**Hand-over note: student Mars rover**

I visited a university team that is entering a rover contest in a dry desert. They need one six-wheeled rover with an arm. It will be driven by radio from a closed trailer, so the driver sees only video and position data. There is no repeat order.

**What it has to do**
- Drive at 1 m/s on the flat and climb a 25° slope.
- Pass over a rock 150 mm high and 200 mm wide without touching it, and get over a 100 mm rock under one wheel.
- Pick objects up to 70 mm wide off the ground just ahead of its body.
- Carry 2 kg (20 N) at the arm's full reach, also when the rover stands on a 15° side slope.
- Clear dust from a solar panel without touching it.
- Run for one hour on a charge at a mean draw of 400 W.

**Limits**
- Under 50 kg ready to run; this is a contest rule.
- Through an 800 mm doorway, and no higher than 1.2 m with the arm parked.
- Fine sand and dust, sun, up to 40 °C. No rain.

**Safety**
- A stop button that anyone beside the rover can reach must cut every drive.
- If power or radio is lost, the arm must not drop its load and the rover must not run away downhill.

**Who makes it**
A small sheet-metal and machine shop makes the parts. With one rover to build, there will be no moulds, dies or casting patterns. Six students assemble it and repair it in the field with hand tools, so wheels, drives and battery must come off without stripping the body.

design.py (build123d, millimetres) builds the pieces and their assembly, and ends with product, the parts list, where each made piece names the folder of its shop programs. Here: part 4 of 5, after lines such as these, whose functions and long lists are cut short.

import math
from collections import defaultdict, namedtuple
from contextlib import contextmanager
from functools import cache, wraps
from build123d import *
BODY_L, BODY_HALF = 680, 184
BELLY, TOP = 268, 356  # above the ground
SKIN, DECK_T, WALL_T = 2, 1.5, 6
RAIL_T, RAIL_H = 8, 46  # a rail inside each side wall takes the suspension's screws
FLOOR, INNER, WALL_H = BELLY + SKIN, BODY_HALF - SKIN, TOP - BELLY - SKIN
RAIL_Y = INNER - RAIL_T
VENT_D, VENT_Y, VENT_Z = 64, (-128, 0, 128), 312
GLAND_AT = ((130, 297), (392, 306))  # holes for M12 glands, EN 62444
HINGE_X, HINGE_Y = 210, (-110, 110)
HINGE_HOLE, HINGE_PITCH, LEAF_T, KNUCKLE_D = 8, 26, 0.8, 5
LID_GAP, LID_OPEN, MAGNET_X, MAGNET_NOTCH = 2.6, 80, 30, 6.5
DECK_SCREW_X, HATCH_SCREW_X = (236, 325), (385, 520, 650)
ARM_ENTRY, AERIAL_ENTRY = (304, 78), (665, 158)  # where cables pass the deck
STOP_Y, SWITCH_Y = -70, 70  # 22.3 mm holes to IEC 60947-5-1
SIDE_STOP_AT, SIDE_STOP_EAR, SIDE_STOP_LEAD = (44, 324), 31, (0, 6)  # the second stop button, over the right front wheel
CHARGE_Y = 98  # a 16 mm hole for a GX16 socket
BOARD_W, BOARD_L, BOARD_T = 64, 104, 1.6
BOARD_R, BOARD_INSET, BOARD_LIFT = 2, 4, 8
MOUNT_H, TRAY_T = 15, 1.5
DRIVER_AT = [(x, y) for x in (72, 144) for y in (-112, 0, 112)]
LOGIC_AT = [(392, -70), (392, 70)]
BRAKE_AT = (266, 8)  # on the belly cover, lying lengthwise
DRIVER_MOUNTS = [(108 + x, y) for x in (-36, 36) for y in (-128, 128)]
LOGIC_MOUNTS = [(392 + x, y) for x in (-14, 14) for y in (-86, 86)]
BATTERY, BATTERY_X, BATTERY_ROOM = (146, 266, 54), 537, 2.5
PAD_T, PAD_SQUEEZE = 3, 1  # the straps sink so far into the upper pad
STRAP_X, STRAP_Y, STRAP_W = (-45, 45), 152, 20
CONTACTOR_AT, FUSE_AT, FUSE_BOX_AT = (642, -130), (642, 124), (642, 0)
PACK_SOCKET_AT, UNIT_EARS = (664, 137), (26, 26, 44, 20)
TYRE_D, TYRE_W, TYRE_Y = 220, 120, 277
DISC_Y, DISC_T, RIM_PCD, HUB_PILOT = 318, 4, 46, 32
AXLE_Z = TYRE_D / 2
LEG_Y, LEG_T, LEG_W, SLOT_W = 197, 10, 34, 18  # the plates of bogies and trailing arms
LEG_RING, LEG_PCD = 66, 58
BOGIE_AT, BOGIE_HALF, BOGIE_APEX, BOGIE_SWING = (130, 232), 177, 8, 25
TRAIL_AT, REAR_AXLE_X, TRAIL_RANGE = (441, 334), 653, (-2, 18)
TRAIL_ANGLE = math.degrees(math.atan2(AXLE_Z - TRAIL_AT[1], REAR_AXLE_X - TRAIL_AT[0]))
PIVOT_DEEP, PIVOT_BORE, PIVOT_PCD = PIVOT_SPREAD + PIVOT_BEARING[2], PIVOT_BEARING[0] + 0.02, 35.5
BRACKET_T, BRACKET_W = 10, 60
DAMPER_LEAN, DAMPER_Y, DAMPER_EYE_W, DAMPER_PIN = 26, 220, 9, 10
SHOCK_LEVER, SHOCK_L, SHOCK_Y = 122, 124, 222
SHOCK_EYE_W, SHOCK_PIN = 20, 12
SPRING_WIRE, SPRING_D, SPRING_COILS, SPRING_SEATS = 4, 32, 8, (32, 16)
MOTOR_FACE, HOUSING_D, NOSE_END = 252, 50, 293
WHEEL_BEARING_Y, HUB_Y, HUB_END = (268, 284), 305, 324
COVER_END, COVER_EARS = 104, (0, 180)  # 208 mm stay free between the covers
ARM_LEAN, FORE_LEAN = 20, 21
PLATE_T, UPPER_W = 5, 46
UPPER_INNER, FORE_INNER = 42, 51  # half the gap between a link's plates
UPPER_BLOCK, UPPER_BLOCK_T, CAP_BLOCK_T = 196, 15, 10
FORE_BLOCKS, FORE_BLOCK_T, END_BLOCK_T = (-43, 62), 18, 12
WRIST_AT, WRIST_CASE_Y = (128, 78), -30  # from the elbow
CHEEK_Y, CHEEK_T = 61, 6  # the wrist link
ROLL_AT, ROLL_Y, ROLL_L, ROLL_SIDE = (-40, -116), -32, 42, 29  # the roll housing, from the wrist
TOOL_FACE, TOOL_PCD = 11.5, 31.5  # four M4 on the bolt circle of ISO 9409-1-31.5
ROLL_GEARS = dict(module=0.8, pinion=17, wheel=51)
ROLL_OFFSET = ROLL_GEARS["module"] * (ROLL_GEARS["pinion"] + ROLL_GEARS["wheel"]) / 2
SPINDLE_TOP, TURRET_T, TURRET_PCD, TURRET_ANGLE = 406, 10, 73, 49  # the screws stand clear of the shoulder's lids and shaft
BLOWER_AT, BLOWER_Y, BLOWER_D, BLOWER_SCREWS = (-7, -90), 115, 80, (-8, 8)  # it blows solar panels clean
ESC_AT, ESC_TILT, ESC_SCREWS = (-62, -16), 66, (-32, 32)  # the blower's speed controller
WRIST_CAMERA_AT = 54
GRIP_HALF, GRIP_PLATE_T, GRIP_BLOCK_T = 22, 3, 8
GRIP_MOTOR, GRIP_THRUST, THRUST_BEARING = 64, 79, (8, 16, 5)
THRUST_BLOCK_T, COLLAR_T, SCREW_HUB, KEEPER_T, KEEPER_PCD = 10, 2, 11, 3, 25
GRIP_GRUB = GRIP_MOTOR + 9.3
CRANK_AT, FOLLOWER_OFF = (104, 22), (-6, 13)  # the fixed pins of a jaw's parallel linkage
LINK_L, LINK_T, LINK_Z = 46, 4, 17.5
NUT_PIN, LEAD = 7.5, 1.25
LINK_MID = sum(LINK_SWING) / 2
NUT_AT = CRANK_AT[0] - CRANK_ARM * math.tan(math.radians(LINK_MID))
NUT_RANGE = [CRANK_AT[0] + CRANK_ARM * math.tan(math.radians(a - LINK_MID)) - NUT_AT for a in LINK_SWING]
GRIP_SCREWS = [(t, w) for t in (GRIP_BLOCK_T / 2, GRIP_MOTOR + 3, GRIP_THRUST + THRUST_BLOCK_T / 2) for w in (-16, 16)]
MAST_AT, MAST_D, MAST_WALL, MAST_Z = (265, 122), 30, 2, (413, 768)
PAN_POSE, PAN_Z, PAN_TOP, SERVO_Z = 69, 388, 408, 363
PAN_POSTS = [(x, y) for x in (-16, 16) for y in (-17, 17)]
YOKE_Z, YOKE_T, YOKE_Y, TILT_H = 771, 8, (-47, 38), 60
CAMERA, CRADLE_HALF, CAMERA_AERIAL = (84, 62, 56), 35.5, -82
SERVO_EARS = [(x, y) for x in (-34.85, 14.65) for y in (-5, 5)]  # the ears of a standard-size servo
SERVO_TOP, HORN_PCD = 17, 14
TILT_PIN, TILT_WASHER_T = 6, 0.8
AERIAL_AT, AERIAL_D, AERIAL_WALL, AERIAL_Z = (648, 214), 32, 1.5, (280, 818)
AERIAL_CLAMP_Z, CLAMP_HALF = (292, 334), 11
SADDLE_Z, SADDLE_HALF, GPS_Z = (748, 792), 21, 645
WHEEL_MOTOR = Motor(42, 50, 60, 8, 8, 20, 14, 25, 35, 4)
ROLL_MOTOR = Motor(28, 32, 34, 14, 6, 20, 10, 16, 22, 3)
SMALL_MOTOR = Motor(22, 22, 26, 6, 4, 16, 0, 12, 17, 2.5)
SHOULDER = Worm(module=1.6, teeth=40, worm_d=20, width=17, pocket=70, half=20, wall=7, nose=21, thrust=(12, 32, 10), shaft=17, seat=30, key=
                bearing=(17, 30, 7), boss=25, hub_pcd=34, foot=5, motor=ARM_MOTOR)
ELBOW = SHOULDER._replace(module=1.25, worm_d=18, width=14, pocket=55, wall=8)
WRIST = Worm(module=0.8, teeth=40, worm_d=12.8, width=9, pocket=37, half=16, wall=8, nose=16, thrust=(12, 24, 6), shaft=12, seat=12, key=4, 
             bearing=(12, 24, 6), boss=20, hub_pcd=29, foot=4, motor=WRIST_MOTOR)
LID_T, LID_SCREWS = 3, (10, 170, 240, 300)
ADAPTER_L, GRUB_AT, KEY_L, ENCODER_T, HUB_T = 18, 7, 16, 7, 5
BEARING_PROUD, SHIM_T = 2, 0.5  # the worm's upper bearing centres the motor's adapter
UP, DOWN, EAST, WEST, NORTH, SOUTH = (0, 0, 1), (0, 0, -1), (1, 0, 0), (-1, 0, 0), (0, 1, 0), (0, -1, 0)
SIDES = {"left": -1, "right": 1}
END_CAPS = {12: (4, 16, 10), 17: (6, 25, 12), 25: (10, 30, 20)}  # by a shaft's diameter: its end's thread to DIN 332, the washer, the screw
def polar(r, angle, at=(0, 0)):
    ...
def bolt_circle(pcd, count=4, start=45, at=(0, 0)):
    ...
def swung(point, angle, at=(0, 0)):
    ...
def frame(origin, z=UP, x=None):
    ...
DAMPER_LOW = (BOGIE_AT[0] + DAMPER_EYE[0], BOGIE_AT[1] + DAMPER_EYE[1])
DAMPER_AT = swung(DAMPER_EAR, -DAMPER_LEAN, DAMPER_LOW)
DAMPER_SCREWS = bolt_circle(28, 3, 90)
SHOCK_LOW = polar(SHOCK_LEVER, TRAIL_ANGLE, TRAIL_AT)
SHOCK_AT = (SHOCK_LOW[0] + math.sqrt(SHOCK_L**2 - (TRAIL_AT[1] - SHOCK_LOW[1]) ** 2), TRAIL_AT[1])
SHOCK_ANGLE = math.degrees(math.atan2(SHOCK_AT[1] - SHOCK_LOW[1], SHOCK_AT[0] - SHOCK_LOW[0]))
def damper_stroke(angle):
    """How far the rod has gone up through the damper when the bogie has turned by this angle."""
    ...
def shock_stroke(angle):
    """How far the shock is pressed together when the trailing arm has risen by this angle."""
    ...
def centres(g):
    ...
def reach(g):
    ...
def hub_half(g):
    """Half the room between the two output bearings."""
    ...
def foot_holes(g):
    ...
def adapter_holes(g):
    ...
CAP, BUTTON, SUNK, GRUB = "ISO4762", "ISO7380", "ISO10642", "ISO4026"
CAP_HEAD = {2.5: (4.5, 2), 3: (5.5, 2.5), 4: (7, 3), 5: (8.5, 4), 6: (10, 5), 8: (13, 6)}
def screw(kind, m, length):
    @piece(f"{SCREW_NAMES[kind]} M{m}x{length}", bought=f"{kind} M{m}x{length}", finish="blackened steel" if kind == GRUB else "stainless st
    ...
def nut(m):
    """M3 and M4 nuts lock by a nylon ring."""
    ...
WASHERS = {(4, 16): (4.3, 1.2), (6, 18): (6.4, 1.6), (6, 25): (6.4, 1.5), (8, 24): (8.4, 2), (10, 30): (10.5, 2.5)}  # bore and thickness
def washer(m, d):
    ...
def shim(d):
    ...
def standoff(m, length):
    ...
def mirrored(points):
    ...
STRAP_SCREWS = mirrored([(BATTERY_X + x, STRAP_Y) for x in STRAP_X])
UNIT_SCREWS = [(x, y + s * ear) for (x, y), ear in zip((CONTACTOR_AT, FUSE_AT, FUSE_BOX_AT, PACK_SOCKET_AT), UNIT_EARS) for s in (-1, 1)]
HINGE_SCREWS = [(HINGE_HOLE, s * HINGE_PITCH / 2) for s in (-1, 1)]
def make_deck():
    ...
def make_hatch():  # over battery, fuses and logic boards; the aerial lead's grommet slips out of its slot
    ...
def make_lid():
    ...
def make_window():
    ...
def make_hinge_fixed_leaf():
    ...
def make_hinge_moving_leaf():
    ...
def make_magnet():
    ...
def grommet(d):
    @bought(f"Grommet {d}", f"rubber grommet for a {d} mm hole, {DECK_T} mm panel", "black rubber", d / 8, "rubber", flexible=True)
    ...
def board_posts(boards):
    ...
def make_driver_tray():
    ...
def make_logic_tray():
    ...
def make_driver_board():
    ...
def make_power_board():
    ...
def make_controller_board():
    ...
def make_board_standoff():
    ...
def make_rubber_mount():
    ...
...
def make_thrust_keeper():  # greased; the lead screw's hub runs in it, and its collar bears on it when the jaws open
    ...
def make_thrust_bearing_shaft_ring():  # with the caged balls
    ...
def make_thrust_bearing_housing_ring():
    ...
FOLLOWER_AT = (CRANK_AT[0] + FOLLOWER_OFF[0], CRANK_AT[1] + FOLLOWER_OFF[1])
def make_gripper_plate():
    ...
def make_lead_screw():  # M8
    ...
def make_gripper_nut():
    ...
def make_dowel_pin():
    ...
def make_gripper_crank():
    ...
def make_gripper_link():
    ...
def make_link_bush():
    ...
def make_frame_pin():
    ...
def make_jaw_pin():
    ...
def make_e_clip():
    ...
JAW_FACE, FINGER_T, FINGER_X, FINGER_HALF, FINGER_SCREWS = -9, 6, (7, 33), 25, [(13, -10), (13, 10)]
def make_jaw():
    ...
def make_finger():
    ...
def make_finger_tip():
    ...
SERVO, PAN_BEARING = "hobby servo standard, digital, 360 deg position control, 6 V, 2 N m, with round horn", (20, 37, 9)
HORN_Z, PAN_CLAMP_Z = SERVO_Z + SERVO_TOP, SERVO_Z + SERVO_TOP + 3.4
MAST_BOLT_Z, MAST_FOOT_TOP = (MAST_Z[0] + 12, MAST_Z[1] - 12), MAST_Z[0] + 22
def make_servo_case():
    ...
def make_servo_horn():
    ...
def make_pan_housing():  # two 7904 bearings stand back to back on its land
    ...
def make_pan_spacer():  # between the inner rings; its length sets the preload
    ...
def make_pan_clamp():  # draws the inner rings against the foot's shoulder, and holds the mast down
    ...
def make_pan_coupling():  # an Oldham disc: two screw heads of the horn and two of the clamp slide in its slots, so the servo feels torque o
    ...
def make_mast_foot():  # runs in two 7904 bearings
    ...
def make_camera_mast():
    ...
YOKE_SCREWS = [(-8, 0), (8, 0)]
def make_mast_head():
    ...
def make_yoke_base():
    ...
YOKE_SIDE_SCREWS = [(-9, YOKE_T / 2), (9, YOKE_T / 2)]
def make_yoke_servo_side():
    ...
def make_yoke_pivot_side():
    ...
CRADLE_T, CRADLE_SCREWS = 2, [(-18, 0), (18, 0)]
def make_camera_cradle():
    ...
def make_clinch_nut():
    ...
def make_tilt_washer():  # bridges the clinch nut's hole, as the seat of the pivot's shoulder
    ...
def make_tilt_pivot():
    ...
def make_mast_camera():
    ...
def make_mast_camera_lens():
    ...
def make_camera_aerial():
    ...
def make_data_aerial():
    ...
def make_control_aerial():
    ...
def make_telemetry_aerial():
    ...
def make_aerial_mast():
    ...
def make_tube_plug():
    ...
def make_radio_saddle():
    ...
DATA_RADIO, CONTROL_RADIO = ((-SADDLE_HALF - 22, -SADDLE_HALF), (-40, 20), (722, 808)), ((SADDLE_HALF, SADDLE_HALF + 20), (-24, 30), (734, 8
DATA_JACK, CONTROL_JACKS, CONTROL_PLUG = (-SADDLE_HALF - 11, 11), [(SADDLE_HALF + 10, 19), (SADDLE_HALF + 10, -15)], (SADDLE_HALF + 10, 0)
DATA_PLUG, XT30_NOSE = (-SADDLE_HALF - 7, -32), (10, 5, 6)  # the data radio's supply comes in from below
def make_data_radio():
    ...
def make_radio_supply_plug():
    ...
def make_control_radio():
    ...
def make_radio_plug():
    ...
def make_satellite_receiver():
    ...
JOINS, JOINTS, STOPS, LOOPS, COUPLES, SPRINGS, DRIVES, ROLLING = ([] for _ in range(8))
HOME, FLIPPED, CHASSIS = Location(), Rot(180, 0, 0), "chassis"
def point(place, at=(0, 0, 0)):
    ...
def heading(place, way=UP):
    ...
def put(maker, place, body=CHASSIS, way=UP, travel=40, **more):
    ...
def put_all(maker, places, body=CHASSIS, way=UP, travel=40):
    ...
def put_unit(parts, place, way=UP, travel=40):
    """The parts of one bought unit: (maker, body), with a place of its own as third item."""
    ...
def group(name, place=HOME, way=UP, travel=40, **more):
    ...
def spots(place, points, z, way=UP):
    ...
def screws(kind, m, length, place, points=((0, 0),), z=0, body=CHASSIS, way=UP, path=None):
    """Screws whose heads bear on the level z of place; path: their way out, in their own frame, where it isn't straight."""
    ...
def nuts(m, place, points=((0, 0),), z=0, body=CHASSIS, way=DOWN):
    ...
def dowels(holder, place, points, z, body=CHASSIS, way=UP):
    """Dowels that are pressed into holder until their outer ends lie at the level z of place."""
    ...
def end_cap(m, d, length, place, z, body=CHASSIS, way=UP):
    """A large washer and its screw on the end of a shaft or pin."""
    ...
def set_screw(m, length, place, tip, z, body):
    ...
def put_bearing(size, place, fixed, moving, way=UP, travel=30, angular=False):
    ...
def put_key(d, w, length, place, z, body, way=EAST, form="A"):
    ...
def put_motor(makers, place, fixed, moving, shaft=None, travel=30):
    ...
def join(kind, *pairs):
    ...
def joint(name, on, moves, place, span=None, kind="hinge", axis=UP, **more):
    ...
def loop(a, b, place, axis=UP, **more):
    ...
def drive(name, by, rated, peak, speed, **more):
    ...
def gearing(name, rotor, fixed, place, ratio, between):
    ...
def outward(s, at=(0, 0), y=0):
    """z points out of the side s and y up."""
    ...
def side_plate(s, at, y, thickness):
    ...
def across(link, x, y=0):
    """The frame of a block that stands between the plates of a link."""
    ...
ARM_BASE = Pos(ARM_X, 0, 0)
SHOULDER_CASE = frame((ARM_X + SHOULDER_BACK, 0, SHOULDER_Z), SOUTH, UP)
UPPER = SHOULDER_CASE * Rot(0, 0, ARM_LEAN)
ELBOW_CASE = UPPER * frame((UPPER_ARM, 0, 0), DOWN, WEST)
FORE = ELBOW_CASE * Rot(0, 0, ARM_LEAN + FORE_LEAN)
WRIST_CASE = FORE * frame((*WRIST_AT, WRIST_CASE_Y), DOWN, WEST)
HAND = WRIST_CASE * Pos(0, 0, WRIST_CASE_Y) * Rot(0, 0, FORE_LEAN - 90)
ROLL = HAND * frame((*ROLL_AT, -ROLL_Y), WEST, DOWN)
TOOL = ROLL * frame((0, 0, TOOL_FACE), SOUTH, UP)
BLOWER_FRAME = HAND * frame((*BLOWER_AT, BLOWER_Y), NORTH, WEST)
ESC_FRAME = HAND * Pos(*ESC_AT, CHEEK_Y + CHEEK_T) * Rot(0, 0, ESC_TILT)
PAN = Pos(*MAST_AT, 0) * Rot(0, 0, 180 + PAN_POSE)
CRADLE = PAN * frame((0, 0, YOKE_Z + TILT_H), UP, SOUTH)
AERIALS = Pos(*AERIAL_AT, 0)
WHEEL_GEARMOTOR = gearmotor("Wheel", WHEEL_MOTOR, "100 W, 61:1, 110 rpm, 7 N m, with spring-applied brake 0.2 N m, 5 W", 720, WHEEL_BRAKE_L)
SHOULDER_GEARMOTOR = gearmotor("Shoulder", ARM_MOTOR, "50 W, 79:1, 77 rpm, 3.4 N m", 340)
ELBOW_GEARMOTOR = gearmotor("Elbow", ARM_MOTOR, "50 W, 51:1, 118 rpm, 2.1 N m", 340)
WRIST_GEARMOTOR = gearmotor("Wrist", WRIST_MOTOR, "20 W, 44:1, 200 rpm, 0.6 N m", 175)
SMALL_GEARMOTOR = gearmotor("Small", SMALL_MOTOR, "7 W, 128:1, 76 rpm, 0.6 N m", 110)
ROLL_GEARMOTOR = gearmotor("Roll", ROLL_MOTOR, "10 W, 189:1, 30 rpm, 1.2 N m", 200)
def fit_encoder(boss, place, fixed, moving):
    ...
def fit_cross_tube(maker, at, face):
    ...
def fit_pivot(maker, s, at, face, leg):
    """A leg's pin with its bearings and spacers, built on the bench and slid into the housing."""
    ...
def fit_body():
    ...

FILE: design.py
def fit_electrics():
    level = Pos(0, 0, FLOOR + MOUNT_H)
    for name, tray_maker, at, mounts, boards in (("driver tray", make_driver_tray, DRIVER_AT, DRIVER_MOUNTS, [make_driver_board] * 6),
                                                 ("logic tray", make_logic_tray, LOGIC_AT, LOGIC_MOUNTS, [make_power_board, make_controller_board])):
        with group(name, travel=120):
            sheet = put(tray_maker, level)
            join("press", *((sheet, post) for post in put_all(make_board_standoff, spots(level, board_posts(at), 0), way=DOWN)))
            put_all(make_rubber_mount, spots(HOME, mounts, FLOOR), way=DOWN)
            screws(BUTTON, 4, 6, level, mounts, TRAY_T)
            for board, spot in zip(boards, at):
                put(board, level * Pos(*spot, BOARD_LIFT))
            screws(BUTTON, 3, 6, level, board_posts(at), BOARD_LIFT + BOARD_T)
        screws(BUTTON, 4, 6, HOME, mounts, BELLY, way=DOWN)
    put(make_battery_tray, Pos(BATTERY_X, 0, FLOOR), travel=120)
    under, pack, over = (put(maker, Pos(BATTERY_X, 0, FLOOR + TRAY_T + z), travel=120)
                         for maker, z in ((make_battery_pad, 0), (make_battery, PAD_T), (make_battery_pad, BATTERY[2] + PAD_T)))
    join("glue", (pack, under), (pack, over))
    put_all(make_battery_strap, [frame((BATTERY_X + x, 0, FLOOR + TRAY_T), UP, NORTH) for x in STRAP_X], travel=120)
    screws(BUTTON, 4, 8, HOME, STRAP_SCREWS, FLOOR + 2 * TRAY_T)
    for maker, at in ((make_contactor, CONTACTOR_AT), (make_main_fuse, FUSE_AT), (make_branch_fuse_box, FUSE_BOX_AT), (make_pack_socket, PACK_SOCKET_AT)):
        socket = put(maker, Pos(*at, FLOOR), travel=120)
    screws(BUTTON, 4, 12, HOME, UNIT_SCREWS, BELLY, way=DOWN)
    put_all(nut(4), spots(HOME, UNIT_SCREWS, FLOOR + 3), travel=100)
    join("press", (socket, put(make_pack_plug, Pos(*PACK_SOCKET_AT, FLOOR), travel=80)))


def fit_wheel(name, s, x, leg):
    axis, body = outward(s, (x, AXLE_Z)), f"{name} wheel"
    with group(f"{name} drive", axis, travel=140):
        housing = put(make_motor_housing, axis, leg)
        first = put_bearing(WHEEL_BEARING, axis * Pos(0, 0, WHEEL_BEARING_Y[0]), leg, body)
        axle = put(make_axle, axis, body, UP, 50)
        second = put_bearing(WHEEL_BEARING, axis * Pos(0, 0, WHEEL_BEARING_Y[1]), leg, body, UP, 50)
        cap = put(make_seal_cap, axis, leg)
        seal = put(make_shaft_seal, axis * Pos(0, 0, CAP_END - 7), leg)
        motor = put_motor(WHEEL_GEARMOTOR, axis * Pos(0, 0, MOTOR_FACE), leg, body, travel=90)
        screws(CAP, 4, 55, axis, bolt_circle(WHEEL_MOTOR.pcd, 4, 0), CAP_END, leg)
        put_key(AXLE_STEP, 4, KEY_L, axis, (HUB_Y + HUB_END - 0.5) / 2, body)
        put(make_wheel_hub, axis, body)
        end_cap(*END_CAPS[AXLE_STEP], axis, HUB_END, body)
    screws(CAP, 4, 16, axis, bolt_circle(LEG_PCD), LEG_Y, leg, DOWN, [(0, 0, 112), (0, 80, 0)])
    put(make_motor_cover, axis, leg, [(0, 0, -95), (0, -80, 0)])
    screws(CAP, 3, 10, axis, [polar(LEG_PCD / 2, a) for a in COVER_EARS], LEG_Y - 3, leg, DOWN, [(0, 0, 112), (0, 80, 0)])
    with group(body, axis, travel=130):
        tyre, _ = put_unit([(make_tyre, body), (make_tyre_insert, body)], frame((x, s * TYRE_Y, AXLE_Z), NORTH))
        rim = put(make_rim, axis, body, UP, 130)
    screws(CAP, 5, 10, axis, bolt_circle(RIM_PCD), DISC_Y + DISC_T, body)
    join("press", (housing, first[0]), (housing, second[0]), (axle, first[1]), (axle, second[1]), (cap, seal))
    join("glue", (tyre, rim))
    joint(body, leg, body, axis * Pos(0, 0, WHEEL_BEARING_Y[1]), axis=(0, 0, -s))
    drive(body, motor, 7, 14, 660, brake=True)  # spring-applied, 12 N m at the wheel
    ROLLING.append([body, tyre])


def fit_bogie(name, s, bracket):
    axis = outward(s, BOGIE_AT)
    put(make_bogie_sleeve, axis, name)
    with group(name, axis):
        leg = put(make_bogie, side_plate(s, BOGIE_AT, LEG_Y, LEG_T), name)
        for (x, z), swing in zip(BOGIE_STOPS, (-BOGIE_SWING, BOGIE_SWING)):
            at = outward(s, (BOGIE_AT[0] + x, BOGIE_AT[1] + z))
            STOPS.append({"joint": name, "at": swing, "between": [put(make_bogie_buffer, at, name, DOWN), bracket]})
            join("press", (leg, put(make_bogie_stop_pin, at, name, DOWN)))
    end_cap(8, 24, 16, axis, LEG_Y + LEG_T, name)


def fit_trailing_arm(name, s):
    axis = outward(s, TRAIL_AT)
    put(make_trailing_sleeve, axis, name)
    put(make_trailing_arm, side_plate(s, TRAIL_AT, LEG_Y, LEG_T), name, (0, 0, -s))
    end_cap(8, 24, 16, axis, LEG_Y + LEG_T, name)


def fit_damper(side, s, bogie):
    name, top, low, end = f"{side} damper", outward(s, DAMPER_AT), outward(s, DAMPER_LOW), DAMPER_Y + DAMPER_EYE_W / 2 + 0.1
    line = Pos(DAMPER_LOW[0], s * DAMPER_Y, DAMPER_LOW[1]) * Rot(0, DAMPER_LEAN, 0)
    put(make_damper_mount, top)
    screws(CAP, 4, 12, top, DAMPER_SCREWS, BODY_HALF + 4)
    put(make_damper_post, low, bogie)
    *_, stem, knob = put_unit([(make_damper_tube, name), (make_damper_clamp, name), (make_damper_rod, f"{name} rod"),
                               (make_damper_knob, f"{name} rod")], line, (0, s, 0))
    join("press", (stem, knob))  # the damper comes with its knob fast on the rod
    end_cap(6, 18, 55, top, end)
    end_cap(6, 18, 30, low, end, bogie)
    joint(name, CHASSIS, name, top * Pos(0, 0, DAMPER_Y))
    joint(f"{name} rod", name, f"{name} rod", line * Pos(0, 0, DAMPER_TUBE[0]), kind="slide",
          span=[damper_stroke(a) for a in (-BOGIE_SWING, BOGIE_SWING)])
    loop(f"{name} rod", bogie, low * Pos(0, 0, DAMPER_Y))


def fit_shock(side, s, arm):
    name, top, low, end = f"{side} shock", outward(s, SHOCK_AT), outward(s, SHOCK_LOW), SHOCK_Y + SHOCK_EYE_W / 2 + 0.1
    line = Pos(SHOCK_LOW[0], s * SHOCK_Y, SHOCK_LOW[1]) * Rot(0, 90 - SHOCK_ANGLE, 0)
    put(make_shock_mount, top, way=[(10 * s, 0, 0), (0, 0, 60)])
    put(make_shock_post, low, arm)
    barrel, stem, coil = put_unit([(make_shock_body, name), (make_shock_rod, f"{name} rod"),
                                   (make_shock_spring, name, line * Pos(0, 0, SPRING_SEATS[0]))], line, (0, s, 0))
    end_cap(8, 24, 60, top, end)
    end_cap(8, 24, 35, low, end, arm)
    joint(name, arm, name, low * Pos(0, 0, SHOCK_Y))
    joint(f"{name} rod", name, f"{name} rod", line * Pos(0, 0, SHOCK_PISTON), kind="slide", axis=DOWN, span=[shock_stroke(a) for a in TRAIL_RANGE])
    loop(f"{name} rod", CHASSIS, top * Pos(0, 0, SHOCK_Y))
    SPRINGS.append({"copy": coil, "from": [name, point(line, (0, 0, SPRING_SEATS[0]))],
                    "to": [f"{name} rod", point(line, (0, 0, SHOCK_L - SPRING_SEATS[1]))]})
    STOPS.extend({"joint": arm, "at": a, "between": [stem, barrel]} for a in TRAIL_RANGE)


def fit_running_gear():
    with group("rear carrier", travel=60):
        fit_cross_tube(make_rear_cross_tube, TRAIL_AT, RAIL_Y)
    for k, (side, s) in enumerate(SIDES.items(), 1):
        bogie, arm = f"{side} bogie", f"{side} trailing arm"
        fit_pivot(make_trailing_pin, s, TRAIL_AT, RAIL_Y, arm)
        put(make_trailing_boss, outward(s, TRAIL_AT))
        screws(SUNK, 4, 30, outward(s, TRAIL_AT), bolt_circle(PIVOT_PCD), BODY_HALF + BRACKET_T)
        fit_bogie(bogie, s, f"Bogie bracket-{k}")
        fit_trailing_arm(arm, s)
        joint(bogie, CHASSIS, bogie, outward(s, BOGIE_AT, BODY_HALF - PIVOT_DEEP / 2), (-BOGIE_SWING, BOGIE_SWING), axis=(0, 0, -s))
        joint(arm, CHASSIS, arm, outward(s, TRAIL_AT, RAIL_Y - PIVOT_DEEP / 2), TRAIL_RANGE, axis=(0, 0, -s))
        fit_damper(side, s, bogie)
        fit_shock(side, s, arm)
        for name, x, leg in (("front", BOGIE_AT[0] - BOGIE_HALF, bogie), ("middle", BOGIE_AT[0] + BOGIE_HALF, bogie), ("rear", REAR_AXLE_X, arm)):
            fit_wheel(f"{side} {name}", s, x, leg)


def fit_deck():
    top = TOP + DECK_T
    with group("deck", travel=80):
        put(make_deck, Pos(0, 0, TOP))
        put(grommet(30), Pos(*ARM_ENTRY, TOP))
        leaves = []
        for y in HINGE_Y:
            pin = Pos(HINGE_X, y, top)
            leaves.append(put_unit([(make_hinge_fixed_leaf, CHASSIS), (make_hinge_moving_leaf, "lid", pin * Rot(0, 0, 180))], pin))
        lid = put(make_lid, Pos(0, 0, TOP), "lid", DOWN)
        for s, body in ((1, CHASSIS), (-1, "lid")):
            holes = [(HINGE_X + s * a, y + b) for y in HINGE_Y for a, b in HINGE_SCREWS]
            screws(BUTTON, 3, 8, HOME, holes, top + LEAF_T, body)
            nuts(3, HOME, holes, TOP, body)
        under = [put(make_window, Pos(0, 0, TOP - 2), "lid", DOWN),
                 *put_all(make_magnet, spots(HOME, mirrored([(MAGNET_X, INNER - RAIL_T / 2)]), TOP - 3), "lid", DOWN)]
        join("glue", *((lid, part) for part in under))
    screws(BUTTON, 3, 8, HOME, mirrored([(x, INNER - RAIL_T / 2) for x in DECK_SCREW_X]), top)
    joint("lid", CHASSIS, "lid", Pos(HINGE_X, 0, top + KNUCKLE_D / 2), (0, LID_OPEN), axis=NORTH, holds_by=leaves[0])
    STOPS.extend([{"joint": "lid", "at": 0, "between": [lid, "Front wall-1"]}, {"joint": "lid", "at": LID_OPEN, "between": [lid, "Turret plate-1"]}])


def fit_hatch():
    with group("hatch", travel=30):
        put(make_hatch, Pos(0, 0, TOP))
        put(grommet(12), Pos(*AERIAL_ENTRY, TOP))
    screws(BUTTON, 3, 8, HOME, mirrored([(x, INNER - RAIL_T / 2) for x in HATCH_SCREW_X]), TOP + DECK_T)


def fit_worm_case(name, g, makers, motor_makers, at, fixed, moving, keys, rating):
    """Case, worm, wheel, lids and motor of one joint, on the bench."""
    (make_case, make_lid_, make_wheel, make_worm, make_shaft, make_adapter), r, rotor = makers, reach(g), f"{name} worm"
    line = at * frame((0, centres(g), 0), EAST)
    put(make_case, at, fixed)
    with group(f"{name} output", at, travel=85):
        shaft = put(make_shaft, at, moving)
        put_key(g.seat, *wheel_key(g), at, 0, moving, form="B")
        wheel = put(make_wheel, at, moving, UP, 80)
    if g.seat > g.shaft:
        join("press", (shaft, wheel))
    for k, side in enumerate((at, at * Rot(0, 180, 0)), 1):
        with group(f"{name} lid {k}", side, travel=60):
            lid = put(make_lid_, side, fixed)
            outer, inner = put_bearing(g.bearing, side * Pos(0, 0, hub_half(g)), fixed, moving, DOWN)
        screws(BUTTON, 3, 8, side, lid_holes(g), g.half + LID_T, fixed)
        join("press", (lid, outer), (shaft, inner))
    for z in keys:
        put_key(g.shaft, g.key, g.key_l, at, z, moving)
    # The worm passes over the teeth in its wide bore, and is lowered into the throat before its bearings go in.
    screw_ = put(make_worm, line, rotor, [(2.6 * g.module, 0, 0), (0, 0, 2 * r + 5)])
    far = put_bearing(g.thrust, line * Pos(0, 0, -r), fixed, rotor, DOWN, angular=True)
    near = put_bearing(g.thrust, line * Pos(0, 0, r + BEARING_PROUD - g.thrust[2]), fixed, rotor, angular=True)
    mount = line * Pos(0, 0, r)
    put(shim(g.thrust[1]), mount * Pos(0, 0, BEARING_PROUD), fixed)
    with group(f"{name} motor", mount):
        put(make_adapter, mount, fixed)
        motor = put_motor(motor_makers, mount * frame((0, 0, ADAPTER_L), DOWN), fixed, rotor)
        screws(CAP, g.motor.m, 8, mount, bolt_circle(g.motor.pcd, 2, 0), ADAPTER_L - 4, fixed, DOWN)
    screws(CAP, 3, 25, mount, adapter_holes(g), ADAPTER_L, fixed)
    if not g.motor.key:
        set_screw(3, 4, mount, g.motor.shaft / 2 - 0.5, GRUB_AT, rotor)
    join("press", (screw_, far[1]), (screw_, near[1]))
    gearing(name, rotor, fixed, line, g.teeth, [screw_, wheel])
    drive(name, motor, *rating, brake=True)  # the worm, 37 to 42% efficient, locks itself, and there is no brake besides


def encoder_seat(g, at):
    return at * Rot(0, 180, 0) * Pos(0, 0, g.half + LID_T)


def fit_hub(g, maker, side, outer, body, length=10):
    hub = put(maker, side, body, UP, 50)
    dowels(hub, side, hub_dowels(g), outer + HUB_T, body)
    screws(CAP, 4, length, side, bolt_circle(g.hub_pcd), outer + HUB_T, body)
    end_cap(*END_CAPS[g.shaft], side, outer + HUB_T, body)
    return hub


def fit_link_plate(g, plate_maker, hub_maker, case, link, s, inner, body):
    """The plate on the side s of the link's own z, with its hub."""
    side = case if s > 0 else case * FLIPPED
    put(plate_maker, link * Pos(0, 0, inner if s > 0 else -inner - PLATE_T), body, (0, 0, s), 60)
    return fit_hub(g, hub_maker, side, inner + PLATE_T, body)


def fit_arm():
    with group("shoulder", travel=20):
        fit_worm_case("shoulder", SHOULDER,
                      (make_shoulder_case, make_shoulder_lid, make_shoulder_worm_wheel, make_shoulder_worm, make_shoulder_shaft,
                       make_arm_motor_adapter), SHOULDER_GEARMOTOR, SHOULDER_CASE, "turret", "upper arm", SHOULDER_KEYS, (56, 80, 11))
        put(make_turret_plate, ARM_BASE * Pos(0, 0, SPINDLE_TOP), "turret", DOWN)
        screws(SUNK, SHOULDER.foot, 18, ARM_BASE, SHOULDER_FEET, SPINDLE_TOP, "turret", DOWN)
    screws(CAP, 5, 16, ARM_BASE, TURRET_SCREWS, SPINDLE_TOP + TURRET_T, "turret")
    ring = fit_encoder(SHOULDER.boss, encoder_seat(SHOULDER, SHOULDER_CASE), "turret", "upper arm")
    join("glue", (ring, fit_link_plate(SHOULDER, make_upper_arm_plate, make_shoulder_hub, SHOULDER_CASE, UPPER, -1, UPPER_INNER, "upper arm")))
    put(make_upper_arm_block, across(UPPER, UPPER_BLOCK), "upper arm", WEST)
    with group("elbow", UPPER):
        fit_worm_case("elbow", ELBOW, (make_elbow_case, make_elbow_lid, make_elbow_worm_wheel, make_elbow_worm, make_elbow_shaft,
                                       make_arm_motor_adapter), ELBOW_GEARMOTOR, ELBOW_CASE, "upper arm", "forearm", ELBOW_KEYS, (32, 45, 16))
        ring = fit_encoder(ELBOW.boss, encoder_seat(ELBOW, ELBOW_CASE), "upper arm", "forearm")
        foot = put(make_elbow_block, across(UPPER, CAP_BLOCK), "upper arm")
        screws(SUNK, ELBOW.foot, 18, across(UPPER, CAP_BLOCK), [(z, y) for y, z in foot_holes(ELBOW)], CAP_BLOCK_T, "upper arm")
    dowels(foot, UPPER, CAP_DOWELS, -SHOULDER_OUT, "upper arm", DOWN)
    screws(BUTTON, 5, 12, UPPER, UPPER_SCREWS, -SHOULDER_OUT, "upper arm", DOWN)
    fit_link_plate(SHOULDER, make_upper_arm_plate, make_shoulder_hub, SHOULDER_CASE, UPPER, 1, UPPER_INNER, "upper arm")
    dowels(foot, UPPER, CAP_DOWELS, SHOULDER_OUT, "upper arm")
    screws(BUTTON, 5, 12, UPPER, UPPER_SCREWS, SHOULDER_OUT, "upper arm")

    fit_link_plate(ELBOW, make_forearm_plate, make_elbow_hub, ELBOW_CASE, FORE, 1, FORE_INNER, "forearm")
    for maker, x in zip((make_forearm_rear_block, make_forearm_middle_block), FORE_BLOCKS):
        put(maker, across(FORE, x, FORE_MID), "forearm", NORTH, 60)
    with group("wrist drive", FORE, EAST, 90):
        fit_worm_case("wrist", WRIST, (make_wrist_case, make_wrist_lid, make_wrist_worm_wheel, make_wrist_worm, make_wrist_shaft,
                                       make_wrist_motor_adapter), WRIST_GEARMOTOR, WRIST_CASE, "forearm", "wrist", WRIST_KEYS, (8.8, 14, 30))
        wrist_ring = fit_encoder(WRIST.boss, encoder_seat(WRIST, WRIST_CASE), "forearm", "wrist")
        join("glue", (wrist_ring, put(make_wrist_collar, WRIST_CASE * FLIPPED, "wrist")))
        end_cap(*END_CAPS[WRIST.shaft], WRIST_CASE * FLIPPED, WRIST_COLLAR, "wrist")
        put(make_forearm_end_block, across(FORE, END_BLOCK), "forearm")
        screws(SUNK, WRIST.foot, 18, across(FORE, END_BLOCK), [(z - WRIST_CASE_Y, WRIST_AT[1] + y) for y, z in foot_holes(WRIST)], END_BLOCK_T,
               "forearm")
    screws(BUTTON, 5, 12, FORE, FORE_SCREWS, ELBOW_OUT, "forearm")
    join("glue", (ring, fit_link_plate(ELBOW, make_forearm_plate, make_elbow_hub, ELBOW_CASE, FORE, -1, FORE_INNER, "forearm")))
    screws(BUTTON, 5, 12, FORE, FORE_SCREWS, -ELBOW_OUT, "forearm", DOWN)

    with group("wrist", HAND):
        fit_roll()
        put(make_wrist_link, HAND * Pos(0, 0, CHEEK_Y), "wrist")
        screws(BUTTON, 5, 14, HAND, [(ROLL_AT[0] + 8, ROLL_AT[1] + d) for d in ROLL_SIDE_SCREWS], CHEEK_Y + CHEEK_T, "wrist")
        fit_blower()
    fit_hub(WRIST, make_wrist_hub, WRIST_CASE, WRIST_OUT, "wrist")
    # The hand has to be out of the way before the arm goes right down or folds, and the elbow open before the wrist turns right in.
    joint("shoulder", "turret", "upper arm", SHOULDER_CASE, (-90 - ARM_LEAN, 100 - ARM_LEAN), after={"elbow": 80, "wrist": 30})
    joint("elbow", "upper arm", "forearm", ELBOW_CASE, (-ARM_LEAN - FORE_LEAN, 120), after={"wrist": -100})
    joint("wrist", "forearm", "wrist", WRIST_CASE, (-90 - FORE_LEAN, 90 - FORE_LEAN), after={"elbow": 58})


def fit_roll():
    wide, rear = ROLL_BEARING[2], ROLL * Pos(0, 0, -ROLL_L - 3)
    housing = put(make_roll_housing, ROLL, "wrist")
    first = put_bearing(ROLL_BEARING, ROLL * Pos(0, 0, -ROLL_DEEP), "wrist", "gripper")
    put(make_roll_spacer, ROLL * Pos(0, 0, -ROLL_SPREAD), "wrist")
    put(make_roll_inner_spacer, ROLL * Pos(0, 0, -ROLL_SPREAD), "gripper")
    second = put_bearing(ROLL_BEARING, ROLL * Pos(0, 0, -wide), "wrist", "gripper")
    put(make_camera_plate, ROLL, "wrist")
    screws(BUTTON, 3, 8, ROLL, ROLL_FRONT_SCREWS, 3, "wrist")
    put(make_wrist_camera, ROLL * Pos(0, WRIST_CAMERA_AT, 3), "wrist")
    nuts(12, ROLL, [(0, WRIST_CAMERA_AT)], 0, "wrist")
    spindle = put(make_roll_spindle, ROLL, "gripper")
    put_key(12, 4, 8, ROLL, ROLL_GEAR_Z + 5.2, "gripper", [(3, 0, 0), (0, 0, -20)])
    gear = put(make_roll_gear, ROLL, "gripper", DOWN)
    end = ROLL * frame((0, 0, ROLL_GEAR_Z), DOWN)
    put(washer(4, 16), end, "gripper", UP, 5)
    put(make_magnet_screw, end * Pos(0, 0, WASHERS[4, 16][1]), "gripper", UP, 12)
    shaft = rear * Pos(ROLL_OFFSET, 0, 0)
    with group("roll drive", ROLL, DOWN):
        put(make_roll_motor_plate, rear, "wrist")
        motor = put_motor(ROLL_GEARMOTOR, shaft * Rot(0, 0, 45), "wrist", "roll pinion", shaft)
        screws(SUNK, 3, 8, shaft, bolt_circle(ROLL_MOTOR.pcd), 3, "wrist")
        put(make_roll_encoder, rear, "wrist", DOWN)
        screws(BUTTON, 3, 6, rear, SENSOR_SCREWS, -3, "wrist", DOWN)
        pinion = put(make_roll_pinion, shaft, "roll pinion")
        set_screw(3, 3, shaft * Rot(0, 0, 180), ROLL_MOTOR.shaft / 2, 17.5, "roll pinion")
    screws(BUTTON, 3, 8, rear, ROLL_REAR_SCREWS, 0, "wrist", DOWN)
    join("press", (housing, first[0]), (housing, second[0]), (spindle, first[1]), (spindle, second[1]))
    joint("tool roll", "wrist", "gripper", ROLL, (-180, 180))
    gearing("tool roll", "roll pinion", "wrist", shaft, -ROLL_GEARS["wheel"] / ROLL_GEARS["pinion"], [pinion, gear])
    drive("tool roll", motor, 3, 6, 60)


def fit_blower():
    holes = [(BLOWER_AT[0] + d, BLOWER_AT[1] + 5) for d in BLOWER_SCREWS]
    with group("blower", HAND):
        holder = put(make_blower_holder, BLOWER_FRAME, "wrist")
        join("press", *((holder, insert) for insert in put_all(make_threaded_insert, spots(HAND, holes, CHEEK_Y + CHEEK_T, DOWN), "wrist")))
        _, motor, rotor = put_unit([(make_blower_duct, "wrist"), (make_blower_motor, "wrist"), (make_blower_rotor, "blower")], BLOWER_FRAME, DOWN)
        for a in DUCT_SCREWS:
            screws(BUTTON, 3, 5, BLOWER_FRAME * Rot(0, 0, a) * frame((BLOWER_D / 2 + 3, 0, DUCT_SCREW_Z), EAST), body="wrist")
        put(make_blower_guard, BLOWER_FRAME, "wrist", DOWN, 45)
        for a in GUARD_SCREWS:
            screws(BUTTON, 3, 6, BLOWER_FRAME * Rot(0, 0, a) * frame((BLOWER_D / 2 + 5, 0, GUARD_SCREW_Z), EAST), body="wrist")
    screws(BUTTON, 4, 12, HAND, holes, CHEEK_Y, "wrist", DOWN)
    sink, board, plug = put_unit([(maker, "wrist") for maker in (make_blower_controller_plate, make_blower_controller, make_blower_plug)], ESC_FRAME)
    join("glue", (sink, board), (board, plug))  # they come as one unit, the board bonded to its plate and the plug soldered on
    screws(CAP, 3, 8, ESC_FRAME, [(x, 0) for x in ESC_SCREWS], 3, "wrist")
    joint("blower", "wrist", "blower", BLOWER_FRAME)
    drive("blower", [motor, rotor], 0.05, 0.08, 150000)


def fit_pin(maker, at, half, body):
    put(maker, TOOL * Pos(*at, 0), body, DOWN, 65)
    put(make_e_clip, TOOL * Pos(*at, half + 0.2) * Rot(0, 0, 180), body, WEST, 10)

def fit_gripper():
    station, outside = lambda t: TOOL * frame((t, 0, 0), EAST), GRIP_HALF + GRIP_PLATE_T
    put(make_gripper_base, station(0), "gripper")
    screws(CAP, 4, 14, station(0), bolt_circle(TOOL_PCD), GRIP_BLOCK_T, "gripper")
    with group("hand", TOOL, EAST):
        put(make_gripper_motor_block, station(GRIP_MOTOR), "gripper")
        motor = put_motor(SMALL_GEARMOTOR, station(GRIP_MOTOR), "gripper", "lead screw")
        screws(CAP, SMALL_MOTOR.m, 10, station(GRIP_MOTOR), bolt_circle(SMALL_MOTOR.pcd, 2, 90), 6, "gripper")
        with group("lead screw", station(0), travel=20):
            spindle = put(make_lead_screw, station(0), "lead screw")
            put_unit([(make_thrust_bearing_shaft_ring, "lead screw"), (make_thrust_bearing_housing_ring, "gripper")], station(GRIP_THRUST + COLLAR_T), UP, 45)
            put(make_gripper_thrust_block, station(GRIP_THRUST), "gripper", UP, 45)
            put(make_thrust_keeper, station(GRIP_THRUST), "gripper", DOWN, 15)
            screws(BUTTON, 3, 8, station(GRIP_THRUST), bolt_circle(KEEPER_PCD), -KEEPER_T, "gripper", DOWN)
        slider = put(make_gripper_nut, station(NUT_AT), "gripper nut")
        for z, way in ((GRIP_HALF, UP), (-outside, DOWN)):
            cheek = put(make_gripper_plate, TOOL * Pos(0, 0, z), "gripper", way)
            screws(BUTTON, 3, 8, TOOL, GRIP_SCREWS[2:], way[2] * outside, "gripper", way)
        set_screw(3, 4, station(0), 1.5, GRIP_GRUB, "lead screw")  # tightened last, so that the motor's shaft takes torque only
        for side, s, half in (("left", 1, TOOL), ("right", -1, TOOL * FLIPPED)):
            crank, link, jaw = (f"{side} {part}" for part in ("crank", "link", "jaw"))
            for maker, body, at in ((make_gripper_crank, crank, CRANK_AT), (make_gripper_link, link, FOLLOWER_AT)):
                with group(body, half, NORTH):
                    bush = put(make_link_bush, half * Pos(*at, 0), body)
                    join("press", *((bush, put(maker, half * Pos(*at, z), body, way)) for z, way in ((LINK_Z, UP), (-LINK_Z - LINK_T, DOWN))))
                fit_pin(make_frame_pin, (at[0], s * at[1]), outside, "gripper")
                joint(body, "gripper", body, half * Pos(*at, 0))
            dowel = put(make_dowel_pin, TOOL * Pos(NUT_AT, s * NUT_PIN, -outside), "gripper nut", UP, 55)
            join("press", (slider, dowel))
            wrist = half * Pos(CRANK_AT[0] + LINK_L, CRANK_AT[1], 0)
            face = wrist * frame((0, JAW_FACE, 0), SOUTH)
            with group(jaw, half, EAST):
                put(make_jaw, wrist, jaw)
                finger = put(make_finger, face, jaw)
                screws(SUNK, 3, 12, face, FINGER_SCREWS, FINGER_T, jaw)
                join("glue", (finger, put(make_finger_tip, face, jaw, EAST)))
            for body, (x, y) in ((crank, CRANK_AT), (link, FOLLOWER_AT)):
                fit_pin(make_jaw_pin, (x + LINK_L, s * y), LINK_Z + LINK_T, body)
            joint(jaw, crank, jaw, wrist)
            loop(link, jaw, wrist * Pos(*FOLLOWER_OFF, 0))
            loop(crank, "gripper nut", half * Pos(NUT_AT, NUT_PIN, 0), type="slot", along=heading(half, (*polar(1, -90 - LINK_MID), 0)))
    for way in (UP, DOWN):
        screws(BUTTON, 3, 8, TOOL, GRIP_SCREWS[:2], way[2] * outside, "gripper", way)
    joint("grip", "gripper", "gripper nut", station(NUT_AT), NUT_RANGE, "slide")
    STOPS.extend({"joint": "grip", "at": round(at, 3), "between": [dowel, cheek]} for at in NUT_RANGE)
    gearing("grip", "lead screw", "gripper", station(GRIP_THRUST), -360 / LEAD, [spindle, slider])
    drive("grip", motor, 700, 1000, 1.6, brake=True)  # the lead screw locks itself, and there is no brake besides


def cross_bolt(place, z, body):
    side = place * frame((0, 0, z), NORTH)
    screws(BUTTON, 4, 40, side, z=MAST_D / 2, body=body)
    nuts(4, side, z=-MAST_D / 2, body=body)


def fit_camera_mast():
    foot, servo = Pos(*MAST_AT, 0), Pos(*MAST_AT, SERVO_Z) * Rot(0, 0, 180)
    put_all(standoff(3, SERVO_Z - BASE_FLANGE_Z), spots(servo, SERVO_EARS, BASE_FLANGE_Z - SERVO_Z))
    pan = put_unit([(make_servo_case, CHASSIS), (make_servo_horn, "mast", PAN * Pos(0, 0, SERVO_Z))], servo)
    screws(BUTTON, 3, 8, servo, SERVO_EARS, 2.5)
    screws(CAP, 3, 4, PAN, bolt_circle(HORN_PCD, 2, 0), HORN_Z, "mast")
    put(make_pan_coupling, PAN * Pos(0, 0, HORN_Z), "mast")
    put_all(standoff(4, PAN_Z - BASE_FLANGE_Z), spots(foot, PAN_POSTS, BASE_FLANGE_Z), travel=50)
    with group("pan bearing"):
        housing = put(make_pan_housing, foot)
        lower = put_bearing(PAN_BEARING, foot * Pos(0, 0, PAN_Z), CHASSIS, "mast", DOWN, angular=True)
        put(make_pan_spacer, PAN, "mast")
        upper = put_bearing(PAN_BEARING, foot * Pos(0, 0, PAN_TOP - PAN_BEARING[2]), CHASSIS, "mast", angular=True)
        spigot = put(make_mast_foot, PAN, "mast")
        put(make_pan_clamp, PAN, "mast", DOWN)
        screws(CAP, 3, 12, PAN, bolt_circle(HORN_PCD, 2, 90), PAN_CLAMP_Z, "mast", DOWN)
    screws(BUTTON, 4, 25, foot, PAN_POSTS, PAN_TOP)
    put(make_camera_mast, PAN * Pos(0, 0, MAST_Z[0]), "mast")
    cross_bolt(PAN, MAST_BOLT_Z[0], "mast")
    yoke, tilt = PAN * Pos(0, 0, YOKE_Z), CRADLE * frame((CRADLE_HALF + SERVO_TOP, 0, 0), WEST, UP)
    with group("camera head", travel=30):
        put(make_mast_head, PAN, "mast")
        put(make_yoke_base, yoke, "mast")
        screws(SUNK, 4, 16, yoke, YOKE_SCREWS, YOKE_T, "mast")
        put(make_camera_aerial, yoke * Pos(CAMERA_AERIAL, 0, YOKE_T), "mast")
        servo_side, pivot_side = yoke * frame((0, YOKE_Y[0], 0), SOUTH), yoke * frame((0, YOKE_Y[1], 0), NORTH, WEST)
        put(make_yoke_servo_side, servo_side, "mast")
        screws(BUTTON, 4, 10, servo_side, YOKE_SIDE_SCREWS, 3, "mast")
        nod = put_unit([(make_servo_case, "mast"), (make_servo_horn, "camera", tilt * Rot(0, 0, 90))], tilt, DOWN)
        screws(BUTTON, 3, 6, tilt, SERVO_EARS, 0, "mast", DOWN)
        pivot = CRADLE * frame((-CRADLE_HALF, 0, 0), WEST)
        with group("cradle", pivot):
            cradle = put(make_camera_cradle, CRADLE, "camera")
            join("press", (cradle, put(make_clinch_nut, pivot * frame((0, 0, -CRADLE_T), DOWN), "camera")))
        screws(BUTTON, 3, 6, tilt * Rot(0, 0, 90), bolt_circle(HORN_PCD, 2, 0), SERVO_TOP + CRADLE_T, "camera")
        put(make_tilt_washer, pivot, "camera", UP, 5)
        put(make_yoke_pivot_side, pivot_side, "mast")
        screws(BUTTON, 4, 10, pivot_side, YOKE_SIDE_SCREWS, 3, "mast")
        put(make_tilt_pivot, pivot * Pos(0, 0, TILT_WASHER_T), "camera")
        put_unit([(make_mast_camera, "camera"), (make_mast_camera_lens, "camera", CRADLE * frame((0, CAMERA[0] / 2, 0), NORTH))], CRADLE, NORTH, 80)
        screws(BUTTON, 4, 8, CRADLE, CRADLE_SCREWS, CAMERA[2] / 2 + CRADLE_T, "camera")
    cross_bolt(PAN, MAST_BOLT_Z[1], "mast")
    join("press", *((seat, ring) for pair in (lower, upper) for seat, ring in zip((housing, spigot), pair)))
    joint("pan", CHASSIS, "mast", foot * Pos(0, 0, PAN_TOP), (-170 - PAN_POSE, 170 - PAN_POSE))
    joint("tilt", "mast", "camera", CRADLE, (-45, 45), axis=EAST)
    drive("pan", pan, 1, 2, 60)
    drive("tilt", nod, 1, 2, 60)


def fit_aerial_mast():
    with group("aerial mast", travel=90):
        pole = put(make_aerial_mast, AERIALS * Pos(0, 0, AERIAL_Z[0]))
        put(make_satellite_receiver, AERIALS * frame((-AERIAL_D / 2, 0, GPS_Z), WEST))
        bearing_line = math.sqrt((AERIAL_D / 2 - AERIAL_WALL) ** 2 - (CAP_HEAD[4][0] / 2) ** 2)
        put(screw(CAP, 4, 8), AERIALS * frame((-bearing_line, 0, GPS_Z), EAST), travel=45)
        for z in SADDLE_Z:
            put(make_radio_saddle, AERIALS * Pos(0, 0, z - 6), travel=90)
        join("press", (pole, put(make_tube_plug, AERIALS * Pos(0, 0, AERIAL_Z[1]))))
        put_unit([(make_control_radio, CHASSIS), (make_radio_plug, CHASSIS, AERIALS * Pos(*CONTROL_PLUG, CONTROL_RADIO[2][0]))], AERIALS, EAST)
        modem = put(make_data_radio, AERIALS, way=WEST)
        join("press", (modem, put(make_radio_supply_plug, AERIALS * Pos(*DATA_PLUG, DATA_RADIO[2][0]), way=DOWN)))
        put_all(screw(CAP, 4, 70), [AERIALS * frame((DATA_RADIO[0][0], 0, z), WEST) for z in SADDLE_Z], travel=75)
        for maker, at, radio in ((make_data_aerial, DATA_JACK, DATA_RADIO), (make_control_aerial, CONTROL_JACKS[0], CONTROL_RADIO),
                                 (make_telemetry_aerial, CONTROL_JACKS[1], CONTROL_RADIO)):
            put(maker, AERIALS * Pos(*at, radio[2][1]))
    put_all(screw(GRUB, 6, 8), [AERIALS * frame((0, AERIAL_D / 2 + 8, z), NORTH) for z in AERIAL_CLAMP_Z])


fit_body()
fit_electrics()
fit_running_gear()
fit_deck()
fit_arm()
fit_gripper()
fit_camera_mast()
fit_aerial_mast()
fit_hatch()


# ---- Cables. A route is a list of (body, point).
CABLES = []
RED, ORANGE, BROWN, YELLOW, DARK = "#b3281e plastic", "#c8703c plastic", "#6b3a26 plastic", "#d8b020 plastic", "black plastic"
BOARD_TOP = FLOOR + MOUNT_H + BOARD_LIFT + BOARD_T
LOOM_Z, TIED = BOARD_TOP + 30, (4, 7, 13, 16, 18, 21)  # the points of the arm's loom that have a tie
TERMINALS = {"motor": (0, 45), "supply": (26, 0), "signal": (-27, 0)}  # on a driver board; the second motor's lies opposite
POWER_PLUGS = {"battery": (24, -33), "stop": (24, -15), "side stop": (24, 10), "coil": (12, -16), "brakes": (-20, -24), "precharge": (18, -47), "blower": (-24, -34),
               "fans": (-20, -16), "logic": (0, 45)}
ARM_LEADS = ("base", "shoulder", "elbow", "wrist", "roll")
LOGIC_PLUGS = {"logic": (0, -46), "mast": (0, 46), "radios": (25, 20), "camera": (-28, 35), "throttle": (-21.5, 24),
               **{name: (-28, 14 * k - 34) for k, name in enumerate(ARM_LEADS)}}
BUS_PLUGS = [(-21.5, 10 * k - 36) for k in range(len(DRIVER_AT))]
BRAKE_ROWS, BRAKE_PLUG_X, BRAKE_COILS = [40 - 16 * k for k in range(6)], 21, (-28.5, 0)  # a row a wheel: from its driver at -x, to its motor at +x


def on(body, place, *points):
    return [(body, (place * Pos(at)).position) for at in points]


def inside(*points):
    return on(CHASSIS, HOME, *points)


def tangents(route):
    legs = [(b[1] - a[1]).normalized() for a, b in zip(route, route[1:])]
    return [legs[0], *((a + b).normalized() for a, b in zip(legs, legs[1:])), legs[-1]]


def beside(route, u, v=0):
    """The route of one wire of a bundle, at (u, v) from its middle."""
    shifted, normal = [], Vector(0.6, 0.7, 0.4)
    for (body, at), way in zip(route, tangents(route)):
        normal = (normal - way * normal.dot(way)).normalized()
        shifted.append((body, at + normal * u + way.cross(normal) * v))
    return shifted


def lay(d, finish, route):
    CABLES.append({"d": d, "finish": finish,
                   "through": [[body, [round(v, 1) for v in at], [round(v, 3) for v in way]] for (body, at), way in zip(route, tangents(route))]})


def plug_in(board, at, high=10):
    """From a plug on a board straight up, to a little below the level of the loom."""
    x, y = board[0] + at[0], board[1] + at[1]
    return inside((x, y, BOARD_TOP + high), (x, y, BOARD_TOP + high + 8))


def motor_terminal(board, s):
    return plug_in(DRIVER_AT[board], (TERMINALS["motor"][0], s * TERMINALS["motor"][1]))


def brake_plug(at):
    x, y = swung(at, 90, BRAKE_AT)
    return inside((x, y, BELLY + 18), (x, y, BELLY + 28))


def along_wall(y, z):
    """A straight run past the battery."""
    return [(x, y, z) for x in (450, 464, 580, 594)]


def lay_supply():
    x, y = PACK_SOCKET_AT
    for finish, k in ((RED, 5.5), (DARK, -5.5)):
        lay(7, finish, inside((610, 116 + k, 318), (622, 118 + k, 326), (646, y - 2 + k, 342), (x - 2, y + k, 332), (x, y + k, FLOOR + 42)))
    lay(4, YELLOW, inside((610, 92, 310), (630, 96, 312), (650, CHARGE_Y, VENT_Z), (BODY_L - 14, CHARGE_Y, VENT_Z)))
    lay(7, RED, inside((x - 3, y + 12, 282), (x - 4, y + 24, 294), (650, y + 16, 312), (642, 136, 312), (642, 134, 296)))
    lay(7, DARK, inside((x - 3, y - 12, 282), (x - 2, 104, 286), (664, 58, 286), (664, 42, 302), (658, 26, 308), (656, 22, 296)))
    lay(7, RED, inside((642, 114, 296), (640, 110, 318), (628, 100, 330), (619, 84, 328), (624, 76, 316), (638, 76, 316)))
    lay(7, RED, inside((638, 62, 316), (626, 58, 320), (620, 30, 338), (620, -90, 342), (630, -116, 338), (635, -120, 320)))
    lay(7, RED, inside((649, -120, 320), (650, -114, 340), (654, -60, 340), (656, -26, 324), (656, -22, 296)))
    # All leads to the rear run low along the side walls, clear of the pack and of its straps' screws.
    rear = lambda k: inside((408, -132 - 2 * k, 312 - 3 * k), *along_wall(-178, 303 - 6 * k), (612, -169, 307 - 5 * k), (619, -160, 324 - 4 * k))
    x, y = POWER_PLUGS["battery"]
    lay(5, RED, plug_in(LOGIC_AT[0], (x, y + 3)) + rear(0) + inside((614, -110, 348), (630, -10, 350), (628, 60, 336), (632, 68, 324), (638, 68, 322)))
    lay(5, DARK, plug_in(LOGIC_AT[0], (x, y - 3)) + rear(1) + inside((622, -104, 350), (638, -40, 348), (644, -6, 340), (655, 16, 320), (656, 22, 296)))
    lay(4, YELLOW, plug_in(LOGIC_AT[0], POWER_PLUGS["stop"]) + rear(2) + inside((616, -110, 322), (618, -76, 316), (633, STOP_Y, VENT_Z)))
    x, z = SIDE_STOP_AT[0], SIDE_STOP_AT[1] + SIDE_STOP_LEAD[1]
    lay(4, YELLOW, plug_in(LOGIC_AT[0], POWER_PLUGS["side stop"]) + inside((404, 20, 334), (372, 120, 332), (343, 148, 326), (190, 148, 326),
        (120, 158, 334), (60, 160, 332), (x, 174, z), (x, 181, z)))
    lay(4, BROWN, plug_in(LOGIC_AT[0], POWER_PLUGS["coil"]) + rear(3) + inside((624, -152, 332), (633, -142, 334), (635, -140, 320)))
    lay(3, ORANGE, plug_in(LOGIC_AT[0], POWER_PLUGS["precharge"]) + rear(4) + inside((622, -160, 336), (640, -134, 342), (642, -100, 336), (643, -56, 334),
        (640, -32, 318), (640, -28, 296)))
    lay(3, BROWN, plug_in(LOGIC_AT[0], POWER_PLUGS["brakes"]) + inside((356, -56, 316), (343, -44, 304), (290, -26, 302)) + brake_plug(BRAKE_COILS)[::-1])
    for k, (x, y) in enumerate(DRIVER_AT):
        s, lane = (-1, 1)[k % 2], k // 2
        out, high, low = 144 + 8 * (lane % 2), 312 + 8 * (lane // 2), 279 + 8 * lane
        lay(7, DARK, plug_in((x, y), TERMINALS["supply"]) + inside((min(x + 40, 172), y + s * 14, LOOM_Z + 4 + 3 * lane),
            (190, s * (out - 4), high + 4), (343, s * (out - 4), high + 4), (392, s * 152, low), *along_wall(s * 169, low),
            (614, s * 167, low), (620, s * 150, low + 2), (620, s * 60, low + 4), (622, s * (30 + 6 * lane), 306), (625, s * (8 + 11 * lane), 308), (626, s * (6 + 11 * lane), 296)))
    for (x, y), socket in zip(DRIVER_AT, BUS_PLUGS):
        lane = y / 8 + (x - 108) / 9
        lay(2.4, "grey plastic", plug_in((x, y), TERMINALS["signal"]) + inside((x, y * 0.7, LOOM_Z + 14), (190, 110 + lane, 328),
            (343, 100 + lane, 326)) + plug_in(LOGIC_AT[1], socket)[::-1])
    lay(4, RED, plug_in(LOGIC_AT[0], POWER_PLUGS["logic"]) + inside((LOGIC_AT[0][0], 0, LOOM_Z)) + plug_in(LOGIC_AT[1], LOGIC_PLUGS["logic"])[::-1])
    for k, y in enumerate(VENT_Y):
        lay(2.5, DARK, plug_in(LOGIC_AT[0], POWER_PLUGS["fans"]) + inside((343, -118 - 3 * k, 328), (190, -118 - 3 * k, 328), (100, -80 - 3 * k, 346),
            (36, y + 8, 346), (23, y + 20, 343)))


def lay_wheel_leads(side, s):
    y, bogie, arm, board = s * (LEG_Y - 5), f"{side} bogie", f"{side} trailing arm", 1 + s
    (front_x, front_z), (rear_x, rear_z) = GLAND_AT
    gland = lambda x, z: inside((x, s * (INNER - 8), z), (x, s * (BODY_HALF + 14), z))
    motor = lambda body, x, k: on(body, HOME, (x + 22 * k, s * 186, 146), (x + 4 * k, s * 160, 141), (x, s * (COVER_END + 10), 142),
                                  (x, s * (COVER_END + 6), 130), (x, s * (COVER_END + 8), 114))
    rows, routes = BRAKE_ROWS[1 + s // 2::2], []
    for row, (driver, terminal) in zip(rows, ((board, s), (board, -s), (1, s))):
        lane = -24 + row / 3
        lay(5, DARK, motor_terminal(driver, terminal) + inside((108, lane + s * 20, LOOM_Z + 6), (176, lane, LOOM_Z - 2), (196, lane, 304))
            + brake_plug((-BRAKE_PLUG_X, row))[::-1])
    for k, row in zip((1, -1), rows):
        x, lane = BOGIE_AT[0] - k * BOGIE_HALF, 34 + row / 3
        routes.append(brake_plug((BRAKE_PLUG_X, row)) + inside((196, lane, 306), (174, lane, LOOM_Z + 6), (136, s * (130 + 4 * k), LOOM_Z + 2),
                                                               (front_x, s * 160, 304)) + gland(front_x - 1.4 * k, front_z)
                      + inside((front_x - 5 * k, s * 215, 298), (front_x - 27 * k, s * 226, 292))  # a bight for the bogie's swing
                      + on(bogie, HOME, (front_x - 49 * k, s * 210, 269), (front_x - 60 * k, y, 240), (front_x - 76 * k, y, 208),
                           (x + 56 * k, y, 162)) + motor(bogie, x, k))
    routes.append(brake_plug((BRAKE_PLUG_X, rows[2])) + inside((343, 34 + 6 * s, 306), (354, 34 + 12 * s, 328), (372, s * 124, 330), (388, s * 158, 312))
                  + gland(rear_x, rear_z) + inside((408, s * 210, 306), (446, s * 213, 312))
                  + on(arm, HOME, (470, s * 213, 328), (486, s * 202, 324), (498, y, 290), (598, y, 176)) + motor(arm, REAR_AXLE_X, -1))
    for route in routes:
        for d, finish, u, v in ((2.6, RED, -1.3, 0), (2.6, ORANGE, 1.3, 0), (1.1, YELLOW, 0, -1.4), (1.1, BROWN, 0, 1.4)):  # the thin pair feeds the brake
            lay(d, finish, beside(route, u, v))
    # Ties go round the upper flanges of the legs, and round each motor's cover.
    apex = (BOGIE_AT[0], BOGIE_AT[1] + BOGIE_APEX)
    slope = math.degrees(math.atan2(apex[1] - AXLE_Z, BOGIE_HALF))
    for body, start, angle, along in ((arm, TRAIL_AT, TRAIL_ANGLE, 62), (arm, TRAIL_AT, TRAIL_ANGLE, 186), (bogie, apex, slope, -157), (bogie, apex, -slope, 157)):
        tie = outward(s, polar(along, angle, start)) * Rot(0, 0, -s * angle)
        lay(2, DARK, on(body, tie, *((0, *at) for at in ((8, 196), (8, 208), (18, 208), (19, 196), (13, 188), (8, 196)))))
    for body, x in ((bogie, BOGIE_AT[0] - BOGIE_HALF), (bogie, BOGIE_AT[0] + BOGIE_HALF), (arm, REAR_AXLE_X)):
        lay(2, DARK, on(body, outward(s, (x, AXLE_Z), COVER_END + 44), *((*polar(24.5, a), 0) for a in range(0, 361, 30))))
